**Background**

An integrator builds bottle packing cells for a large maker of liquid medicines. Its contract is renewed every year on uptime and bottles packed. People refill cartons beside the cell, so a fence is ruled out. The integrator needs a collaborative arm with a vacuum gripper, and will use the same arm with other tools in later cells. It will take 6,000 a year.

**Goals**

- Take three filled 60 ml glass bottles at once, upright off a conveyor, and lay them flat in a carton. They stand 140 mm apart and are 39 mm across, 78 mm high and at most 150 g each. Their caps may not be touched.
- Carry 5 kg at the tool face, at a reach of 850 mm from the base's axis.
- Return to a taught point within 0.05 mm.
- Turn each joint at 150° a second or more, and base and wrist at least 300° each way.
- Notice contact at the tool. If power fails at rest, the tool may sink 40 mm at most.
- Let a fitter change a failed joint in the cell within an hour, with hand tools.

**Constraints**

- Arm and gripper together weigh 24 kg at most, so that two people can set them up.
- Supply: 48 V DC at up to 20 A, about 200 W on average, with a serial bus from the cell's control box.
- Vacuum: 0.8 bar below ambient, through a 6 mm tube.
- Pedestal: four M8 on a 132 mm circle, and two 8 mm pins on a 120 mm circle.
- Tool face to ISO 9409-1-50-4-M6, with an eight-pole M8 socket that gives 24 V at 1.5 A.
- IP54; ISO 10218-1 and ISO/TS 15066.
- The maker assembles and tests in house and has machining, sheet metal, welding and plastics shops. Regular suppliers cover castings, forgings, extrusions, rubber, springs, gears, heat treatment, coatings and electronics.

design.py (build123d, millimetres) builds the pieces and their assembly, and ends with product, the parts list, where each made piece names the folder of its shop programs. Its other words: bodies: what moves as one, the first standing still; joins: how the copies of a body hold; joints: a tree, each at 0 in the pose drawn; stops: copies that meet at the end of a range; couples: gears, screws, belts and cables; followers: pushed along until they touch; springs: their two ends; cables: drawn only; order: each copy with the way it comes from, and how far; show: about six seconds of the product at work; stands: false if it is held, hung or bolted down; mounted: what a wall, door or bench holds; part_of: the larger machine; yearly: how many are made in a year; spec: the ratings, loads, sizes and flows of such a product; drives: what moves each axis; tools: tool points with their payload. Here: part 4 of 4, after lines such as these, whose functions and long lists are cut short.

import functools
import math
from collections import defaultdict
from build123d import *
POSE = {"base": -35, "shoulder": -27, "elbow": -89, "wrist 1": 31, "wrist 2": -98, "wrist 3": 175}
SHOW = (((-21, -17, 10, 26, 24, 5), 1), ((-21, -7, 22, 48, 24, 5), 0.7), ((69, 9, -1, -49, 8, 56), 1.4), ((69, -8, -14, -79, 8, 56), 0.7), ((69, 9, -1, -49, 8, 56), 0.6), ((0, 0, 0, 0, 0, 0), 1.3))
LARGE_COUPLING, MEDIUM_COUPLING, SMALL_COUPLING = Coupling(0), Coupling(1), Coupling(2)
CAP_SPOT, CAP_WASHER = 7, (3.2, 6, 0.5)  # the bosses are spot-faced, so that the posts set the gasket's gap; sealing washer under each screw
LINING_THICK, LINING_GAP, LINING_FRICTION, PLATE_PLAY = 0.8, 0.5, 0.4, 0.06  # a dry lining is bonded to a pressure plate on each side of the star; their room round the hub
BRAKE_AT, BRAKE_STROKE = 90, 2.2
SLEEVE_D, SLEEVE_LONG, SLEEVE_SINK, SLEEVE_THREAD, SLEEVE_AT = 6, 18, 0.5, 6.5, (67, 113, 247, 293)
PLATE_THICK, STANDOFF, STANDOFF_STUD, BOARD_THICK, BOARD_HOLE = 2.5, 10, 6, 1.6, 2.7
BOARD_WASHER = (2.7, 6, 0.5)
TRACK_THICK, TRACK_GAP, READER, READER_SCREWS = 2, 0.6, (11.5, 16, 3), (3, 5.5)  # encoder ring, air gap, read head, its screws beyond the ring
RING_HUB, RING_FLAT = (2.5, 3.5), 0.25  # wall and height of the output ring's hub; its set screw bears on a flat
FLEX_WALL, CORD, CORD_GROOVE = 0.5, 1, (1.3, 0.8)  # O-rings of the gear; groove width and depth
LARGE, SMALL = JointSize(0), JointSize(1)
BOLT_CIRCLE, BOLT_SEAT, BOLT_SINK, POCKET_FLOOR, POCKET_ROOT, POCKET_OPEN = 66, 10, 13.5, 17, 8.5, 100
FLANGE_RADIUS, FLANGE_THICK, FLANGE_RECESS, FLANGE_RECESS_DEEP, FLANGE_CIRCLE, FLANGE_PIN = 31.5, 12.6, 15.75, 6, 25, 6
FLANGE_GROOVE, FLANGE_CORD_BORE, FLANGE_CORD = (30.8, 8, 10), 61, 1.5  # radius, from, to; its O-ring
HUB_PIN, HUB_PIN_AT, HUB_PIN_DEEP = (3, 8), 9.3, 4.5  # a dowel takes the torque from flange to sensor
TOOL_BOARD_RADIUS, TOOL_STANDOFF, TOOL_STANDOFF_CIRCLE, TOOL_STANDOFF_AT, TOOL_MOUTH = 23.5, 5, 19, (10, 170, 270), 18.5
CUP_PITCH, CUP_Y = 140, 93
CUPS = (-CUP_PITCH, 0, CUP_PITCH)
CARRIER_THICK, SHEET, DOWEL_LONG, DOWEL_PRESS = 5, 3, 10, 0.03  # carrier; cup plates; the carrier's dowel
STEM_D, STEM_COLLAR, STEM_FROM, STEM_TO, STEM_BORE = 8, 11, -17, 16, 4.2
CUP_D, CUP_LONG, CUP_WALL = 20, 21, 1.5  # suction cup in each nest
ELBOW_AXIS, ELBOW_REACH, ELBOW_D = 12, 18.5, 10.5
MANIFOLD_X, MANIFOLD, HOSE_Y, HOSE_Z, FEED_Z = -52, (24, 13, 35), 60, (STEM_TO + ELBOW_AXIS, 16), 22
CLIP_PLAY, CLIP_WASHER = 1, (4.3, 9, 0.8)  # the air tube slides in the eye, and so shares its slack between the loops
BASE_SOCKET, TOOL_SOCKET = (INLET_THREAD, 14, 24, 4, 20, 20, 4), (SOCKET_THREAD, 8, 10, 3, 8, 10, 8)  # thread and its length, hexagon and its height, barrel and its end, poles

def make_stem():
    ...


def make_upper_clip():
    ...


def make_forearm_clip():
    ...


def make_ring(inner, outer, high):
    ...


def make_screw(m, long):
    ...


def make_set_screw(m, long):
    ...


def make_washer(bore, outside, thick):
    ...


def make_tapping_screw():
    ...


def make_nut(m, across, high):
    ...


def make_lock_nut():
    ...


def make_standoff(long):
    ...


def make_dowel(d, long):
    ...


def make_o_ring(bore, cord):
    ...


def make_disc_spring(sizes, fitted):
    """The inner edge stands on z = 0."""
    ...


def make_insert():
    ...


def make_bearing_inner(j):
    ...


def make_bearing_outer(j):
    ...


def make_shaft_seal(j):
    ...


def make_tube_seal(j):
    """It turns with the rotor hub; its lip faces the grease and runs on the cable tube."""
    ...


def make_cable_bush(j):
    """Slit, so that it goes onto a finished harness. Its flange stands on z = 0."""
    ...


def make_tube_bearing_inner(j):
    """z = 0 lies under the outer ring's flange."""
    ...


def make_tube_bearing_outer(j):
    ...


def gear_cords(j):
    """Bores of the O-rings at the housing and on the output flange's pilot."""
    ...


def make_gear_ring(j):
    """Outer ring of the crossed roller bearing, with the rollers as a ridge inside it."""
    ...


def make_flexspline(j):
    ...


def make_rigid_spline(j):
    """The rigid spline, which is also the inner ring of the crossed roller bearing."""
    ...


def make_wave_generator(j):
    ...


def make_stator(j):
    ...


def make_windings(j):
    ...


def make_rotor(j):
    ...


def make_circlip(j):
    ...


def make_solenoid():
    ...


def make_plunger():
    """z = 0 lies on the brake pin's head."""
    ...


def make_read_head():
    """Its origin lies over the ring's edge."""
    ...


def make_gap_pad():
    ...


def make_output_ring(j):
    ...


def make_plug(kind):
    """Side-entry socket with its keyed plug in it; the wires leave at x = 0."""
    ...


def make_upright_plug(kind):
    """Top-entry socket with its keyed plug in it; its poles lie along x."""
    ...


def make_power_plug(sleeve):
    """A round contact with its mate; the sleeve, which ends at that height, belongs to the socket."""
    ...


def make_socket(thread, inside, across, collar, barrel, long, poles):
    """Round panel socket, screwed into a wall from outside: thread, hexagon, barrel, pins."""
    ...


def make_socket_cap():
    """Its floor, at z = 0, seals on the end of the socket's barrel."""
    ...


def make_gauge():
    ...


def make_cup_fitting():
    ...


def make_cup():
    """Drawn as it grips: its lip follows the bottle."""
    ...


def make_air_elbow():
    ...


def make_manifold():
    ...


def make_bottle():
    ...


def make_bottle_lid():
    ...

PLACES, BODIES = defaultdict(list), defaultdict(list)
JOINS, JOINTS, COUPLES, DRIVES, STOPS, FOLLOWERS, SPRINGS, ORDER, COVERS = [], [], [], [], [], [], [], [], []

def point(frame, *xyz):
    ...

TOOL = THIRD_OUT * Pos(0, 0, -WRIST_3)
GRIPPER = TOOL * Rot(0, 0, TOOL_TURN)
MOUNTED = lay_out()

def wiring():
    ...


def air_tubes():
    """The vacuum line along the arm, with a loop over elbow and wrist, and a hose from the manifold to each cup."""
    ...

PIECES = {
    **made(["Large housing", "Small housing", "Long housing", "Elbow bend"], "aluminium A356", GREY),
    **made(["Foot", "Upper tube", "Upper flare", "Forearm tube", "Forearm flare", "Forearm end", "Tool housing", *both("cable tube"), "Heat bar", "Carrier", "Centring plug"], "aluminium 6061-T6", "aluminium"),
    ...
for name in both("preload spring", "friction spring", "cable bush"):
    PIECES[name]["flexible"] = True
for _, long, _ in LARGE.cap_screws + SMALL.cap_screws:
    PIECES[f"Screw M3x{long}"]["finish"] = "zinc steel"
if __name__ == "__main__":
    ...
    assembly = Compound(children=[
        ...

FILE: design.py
        *[place * make_stem() for place in PLACES["Stem"]],  # Stem
        *[place * make_upper_clip() for place in PLACES["Upper clip"]],  # Upper clip
        *[place * make_forearm_clip() for place in PLACES["Forearm clip"]],  # Forearm clip
        *[place * make_stator(LARGE) for place in PLACES["Large stator"]],  # Large stator
        *[place * make_stator(SMALL) for place in PLACES["Small stator"]],  # Small stator
        *[place * make_windings(LARGE) for place in PLACES["Large windings"]],  # Large windings
        *[place * make_windings(SMALL) for place in PLACES["Small windings"]],  # Small windings
        *[place * make_rotor(LARGE) for place in PLACES["Large rotor"]],  # Large rotor
        *[place * make_rotor(SMALL) for place in PLACES["Small rotor"]],  # Small rotor
        *[place * make_gear_ring(LARGE) for place in PLACES["Large gear ring"]],  # Large gear ring
        *[place * make_gear_ring(SMALL) for place in PLACES["Small gear ring"]],  # Small gear ring
        *[place * make_flexspline(LARGE) for place in PLACES["Large flexspline"]],  # Large flexspline
        *[place * make_flexspline(SMALL) for place in PLACES["Small flexspline"]],  # Small flexspline
        *[place * make_rigid_spline(LARGE) for place in PLACES["Large rigid spline"]],  # Large rigid spline
        *[place * make_rigid_spline(SMALL) for place in PLACES["Small rigid spline"]],  # Small rigid spline
        *[place * make_wave_generator(LARGE) for place in PLACES["Large wave generator"]],  # Large wave generator
        *[place * make_wave_generator(SMALL) for place in PLACES["Small wave generator"]],  # Small wave generator
        *[place * make_o_ring(gear_cords(LARGE)[0], CORD) for place in PLACES["Large gear O-ring"]],  # Large gear O-ring
        *[place * make_o_ring(gear_cords(SMALL)[0], CORD) for place in PLACES["Small gear O-ring"]],  # Small gear O-ring
        *[place * make_o_ring(gear_cords(LARGE)[1], CORD) for place in PLACES["Large output O-ring"]],  # Large output O-ring
        *[place * make_o_ring(gear_cords(SMALL)[1], CORD) for place in PLACES["Small output O-ring"]],  # Small output O-ring
        *[place * make_bearing_inner(LARGE) for place in PLACES["Large bearing inner"]],  # Large bearing inner
        *[place * make_bearing_inner(SMALL) for place in PLACES["Small bearing inner"]],  # Small bearing inner
        *[place * make_bearing_outer(LARGE) for place in PLACES["Large bearing outer"]],  # Large bearing outer
        *[place * make_bearing_outer(SMALL) for place in PLACES["Small bearing outer"]],  # Small bearing outer
        *[place * make_shaft_seal(LARGE) for place in PLACES["Large shaft seal"]],  # Large shaft seal
        *[place * make_shaft_seal(SMALL) for place in PLACES["Small shaft seal"]],  # Small shaft seal
        *[place * make_tube_seal(LARGE) for place in PLACES["Large tube seal"]],  # Large tube seal
        *[place * make_tube_seal(SMALL) for place in PLACES["Small tube seal"]],  # Small tube seal
        *[place * make_disc_spring(LARGE.preload_spring, LARGE.preload) for place in PLACES["Large preload spring"]],  # Large preload spring
        *[place * make_disc_spring(SMALL.preload_spring, SMALL.preload) for place in PLACES["Small preload spring"]],  # Small preload spring
        *[place * make_disc_spring(LARGE.friction_spring, LARGE.fitted) for place in PLACES["Large friction spring"]],  # Large friction spring
        *[place * make_disc_spring(SMALL.friction_spring, SMALL.fitted) for place in PLACES["Small friction spring"]],  # Small friction spring
        *[place * make_ring(LARGE.star_seat + LINING_GAP, LARGE.star_root, LINING_THICK) for place in PLACES["Large brake lining"]],  # Large brake lining
        *[place * make_ring(SMALL.star_seat + LINING_GAP, SMALL.star_root, LINING_THICK) for place in PLACES["Small brake lining"]],  # Small brake lining
        *[place * make_cable_bush(LARGE) for place in PLACES["Large cable bush"]],  # Large cable bush
        *[place * make_cable_bush(SMALL) for place in PLACES["Small cable bush"]],  # Small cable bush
        *[place * make_circlip(LARGE) for place in PLACES["Large circlip"]],  # Large circlip
        *[place * make_circlip(SMALL) for place in PLACES["Small circlip"]],  # Small circlip
        *[place * make_ring(LARGE.track_seat, LARGE.track, TRACK_THICK) for place in PLACES["Large motor encoder ring"]],  # Large motor encoder ring
        *[place * make_ring(SMALL.track_seat, SMALL.track, TRACK_THICK) for place in PLACES["Small motor encoder ring"]],  # Small motor encoder ring
        *[place * make_output_ring(LARGE) for place in PLACES["Large output encoder ring"]],  # Large output encoder ring
        *[place * make_output_ring(SMALL) for place in PLACES["Small output encoder ring"]],  # Small output encoder ring
        *[place * make_tube_bearing_inner(LARGE) for place in PLACES["Large tube bearing inner"]],  # Large tube bearing inner
        *[place * make_tube_bearing_inner(SMALL) for place in PLACES["Small tube bearing inner"]],  # Small tube bearing inner
        *[place * make_tube_bearing_outer(LARGE) for place in PLACES["Large tube bearing outer"]],  # Large tube bearing outer
        *[place * make_tube_bearing_outer(SMALL) for place in PLACES["Small tube bearing outer"]],  # Small tube bearing outer
        *[place * make_gap_pad() for place in PLACES["Gap pad"]],  # Gap pad
        *[place * make_power_plug(2) for place in PLACES["Plus connector"]],  # Plus connector
        *[place * make_power_plug(5) for place in PLACES["Minus connector"]],  # Minus connector
        *[place * make_upright_plug("Bus") for place in PLACES["Bus connector"]],  # Bus connector
        *[place * make_upright_plug("Gauge") for place in PLACES["Gauge connector"]],  # Gauge connector
        *[place * make_plug("Large motor") for place in PLACES["Large motor connector"]],  # Large motor connector
        *[place * make_plug("Small motor") for place in PLACES["Small motor connector"]],  # Small motor connector
        *[place * make_plug("Encoder") for place in PLACES["Encoder connector"]],  # Encoder connector
        *[place * make_upright_plug("Brake") for place in PLACES["Brake connector"]],  # Brake connector
        *[place * make_plug("Tool") for place in PLACES["Tool connector"]],  # Tool connector
        *[place * make_solenoid() for place in PLACES["Solenoid"]],  # Solenoid
        *[place * make_plunger() for place in PLACES["Solenoid plunger"]],  # Solenoid plunger
        *[place * make_read_head() for place in PLACES["Read head"]],  # Read head
        *[place * make_ring(1.6, SLEEVE_D / 2, SLEEVE_LONG) for place in PLACES["Plate sleeve"]],  # Plate sleeve
        *[place * make_standoff(STANDOFF) for place in PLACES["Standoff 10"]],  # Standoff 10
        *[place * make_standoff(TOOL_STANDOFF) for place in PLACES["Standoff 5"]],  # Standoff 5
        *[place * make_socket(*BASE_SOCKET) for place in PLACES["Base socket"]],  # Base socket
        *[place * make_socket(*TOOL_SOCKET) for place in PLACES["Tool socket"]],  # Tool socket
        *[place * make_socket_cap() for place in PLACES["Socket cap"]],  # Socket cap
        *[place * make_gauge() for place in PLACES["Strain gauge"]],  # Strain gauge
        *[place * make_o_ring(FLANGE_CORD_BORE, FLANGE_CORD) for place in PLACES["Flange O-ring"]],  # Flange O-ring
        *[place * make_manifold() for place in PLACES["Manifold"]],  # Manifold
        *[place * make_air_elbow() for place in PLACES["Air elbow"]],  # Air elbow
        *[place * make_cup_fitting() for place in PLACES["Cup fitting"]],  # Cup fitting
        *[place * make_cup() for place in PLACES["Suction cup"]],  # Suction cup
        *[place * make_bottle() for place in PLACES["Bottle"]],  # Bottle
        *[place * make_bottle_lid() for place in PLACES["Bottle lid"]],  # Bottle lid
        *[place * make_dowel(*SMALL_COUPLING.peg) for place in PLACES["Dowel 1.5x4"]],  # Dowel 1.5x4
        *[place * make_dowel(*LARGE_COUPLING.peg) for place in PLACES["Dowel 2x6"]],  # Dowel 2x6
        *[place * make_dowel(*HUB_PIN) for place in PLACES["Dowel 3x8"]],  # Dowel 3x8
        *[place * make_dowel(FLANGE_PIN, DOWEL_LONG) for place in PLACES["Dowel 6x10"]],  # Dowel 6x10
        *[place * make_set_screw(2, RING_HUB[0]) for place in PLACES["Set screw"]],  # Set screw
        *[place * make_washer(*CAP_WASHER) for place in PLACES["Sealing washer"]],  # Sealing washer
        *[place * make_washer(*BOARD_WASHER) for place in PLACES["Washer M2.5"]],  # Washer M2.5
        *[place * make_washer(*CLIP_WASHER) for place in PLACES["Washer M4"]],  # Washer M4
        *[place * make_insert() for place in PLACES["Insert M4"]],  # Insert M4
        *[place * make_tapping_screw() for place in PLACES["Tapping screw"]],  # Tapping screw
        *[place * make_lock_nut() for place in PLACES["Lock nut M4"]],  # Lock nut M4
        *[place * make_nut(6, 10, 3) for place in PLACES["Thin nut M6"]],  # Thin nut M6
        *[place * make_nut(8, 13, 4) for place in PLACES["Thin nut M8"]],  # Thin nut M8
        *[place * make_screw(2, 5) for place in PLACES["Screw M2x5"]],  # Screw M2x5
        *[place * make_screw(2.5, 5) for place in PLACES["Screw M2.5x5"]],  # Screw M2.5x5
        *[place * make_screw(2.5, 10) for place in PLACES["Screw M2.5x10"]],  # Screw M2.5x10
        *[place * make_screw(3, 6) for place in PLACES["Screw M3x6"]],  # Screw M3x6
        *[place * make_screw(3, 8) for place in PLACES["Screw M3x8"]],  # Screw M3x8
        *[place * make_screw(3, 10) for place in PLACES["Screw M3x10"]],  # Screw M3x10
        *[place * make_screw(3, 12) for place in PLACES["Screw M3x12"]],  # Screw M3x12
        *[place * make_screw(3, 16) for place in PLACES["Screw M3x16"]],  # Screw M3x16
        *[place * make_screw(3, 25) for place in PLACES["Screw M3x25"]],  # Screw M3x25
        *[place * make_screw(3, 35) for place in PLACES["Screw M3x35"]],  # Screw M3x35
        *[place * make_screw(3, 40) for place in PLACES["Screw M3x40"]],  # Screw M3x40
        *[place * make_screw(4, 12) for place in PLACES["Screw M4x12"]],  # Screw M4x12
        *[place * make_screw(4, 16) for place in PLACES["Screw M4x16"]],  # Screw M4x16
        *[place * make_screw(4, 30) for place in PLACES["Screw M4x30"]],  # Screw M4x30
        *[place * make_screw(4, 35) for place in PLACES["Screw M4x35"]],  # Screw M4x35
        *[place * make_screw(6, 12) for place in PLACES["Screw M6x12"]],  # Screw M6x12
        *[place * make_screw(8, BOLT_SEAT) for place in PLACES["Foot bolt"]],  # Foot bolt
    ])

# Rails; the control box is left out, and its cable ends at the base socket.
# 48 V, 12.5 A all day and 20 A peak: from the control box through the base socket, then from board to board on red and black wires of 1.5 mm2 with 20 A plugs.
#   It is separated from the mains; its 20 A fuse, the earth and the resistor that takes the braking energy are in the control box.
#   The control box plans each move within that power: one large joint at its peak takes 14 A, all three wrists at theirs with the tool 10 A.
#   Each board has bulk capacitors and a suppressor diode; above 56 V a drive shorts its windings. A 2 A fuse feeds its converters and its brake.
# 12 V, 0.3 A: step-down converter on each drive board, for the gate drivers. 3.3 V, 0.15 A: a second one, for controllers, bus and encoders.
# 0, 12 or 24 V, 1.5 A: step-down converter on the tool board, switched by its controller, for the tool socket (two grey cables) with its two protected outputs of 0.6 A.
#   A shunt and a comparator stop that converter above 1.55 A, without the controller, which reads the current and the voltage.
# Bus: the white pair runs from the base socket through every drive board to the tool board. It ends in 120 ohms there and in the control box.
#   A resistor holds each transceiver off the bus while its controller is in reset.
# Each motor: the bridge on its joint's board, by three leads; 15 A all day and 18 A peak in the large joints, 2.5 A and 5 A in the wrist.
# Each brake: two low-side switches in series on the same board, by two leads, 0.75 A to release; without current its spring pushes the pin into the star's path.
# Each joint has two channels that check each other: the controller reads the motor's encoder, the monitor that of the output, by a grey cable each.
#   Both read the phase currents, the monitor by amplifiers and a reference of its own. Each has its own bus transceiver, and either stops the bridge and drops the brake.
# Strain gauges: eight half bridges, by four grey cables; a divider on the tool board completes them, and three converters read them at a gain of 128.
# The stop button on the pendant: the drives slow the arm, the control box's two contactors open the 48 V rail, and all brakes engage.
product = {
    "name": "Six-axis collaborative arm, 5 kg, with a three-bottle vacuum tool",
    "yearly": 6000,
    "pieces": PIECES,
    "bodies": dict(BODIES),
    "joins": JOINS,
    "joints": JOINTS,
    "stops": STOPS,
    "couples": COUPLES,
    "followers": FOLLOWERS,
    "springs": SPRINGS,
    "drives": DRIVES,
    "tools": [{"on": "Tool flange-1", "at": point(TOOL, 0, 0, 0), "payload_kg": 5}],
    "cables": wiring() + air_tubes(),
    "order": ORDER,
    "show": [{"move": dict(zip(POSE, angles)), "seconds": seconds} for angles, seconds in SHOW] + [{"move": {f"{name} brake": BRAKE_STROKE for name in POSE}, "seconds": 0.3}],
    "spec": {"grams": 21500,
             "volts": 48, "watts": 200, "ip": 54, "mates": [["Foot-1", f"PCD {2 * BOLT_CIRCLE}"], ["Tool flange-1", f"PCD {2 * FLANGE_CIRCLE}"]],
             "flows": [{"of": "air", "bar": 0.8, "bore": 2,  # below ambient, from each cup to its hose
                        "in": point(GRIPPER, x, CUP_Y, STEM_FROM - CUP_LONG / 2), "out": point(GRIPPER, x, CUP_Y - ELBOW_REACH / 2, HOSE_Z[0])} for x in CUPS]},
    "stands": False,
    "mounted": MOUNTED,
    "part_of": "bottle packing cell",
}
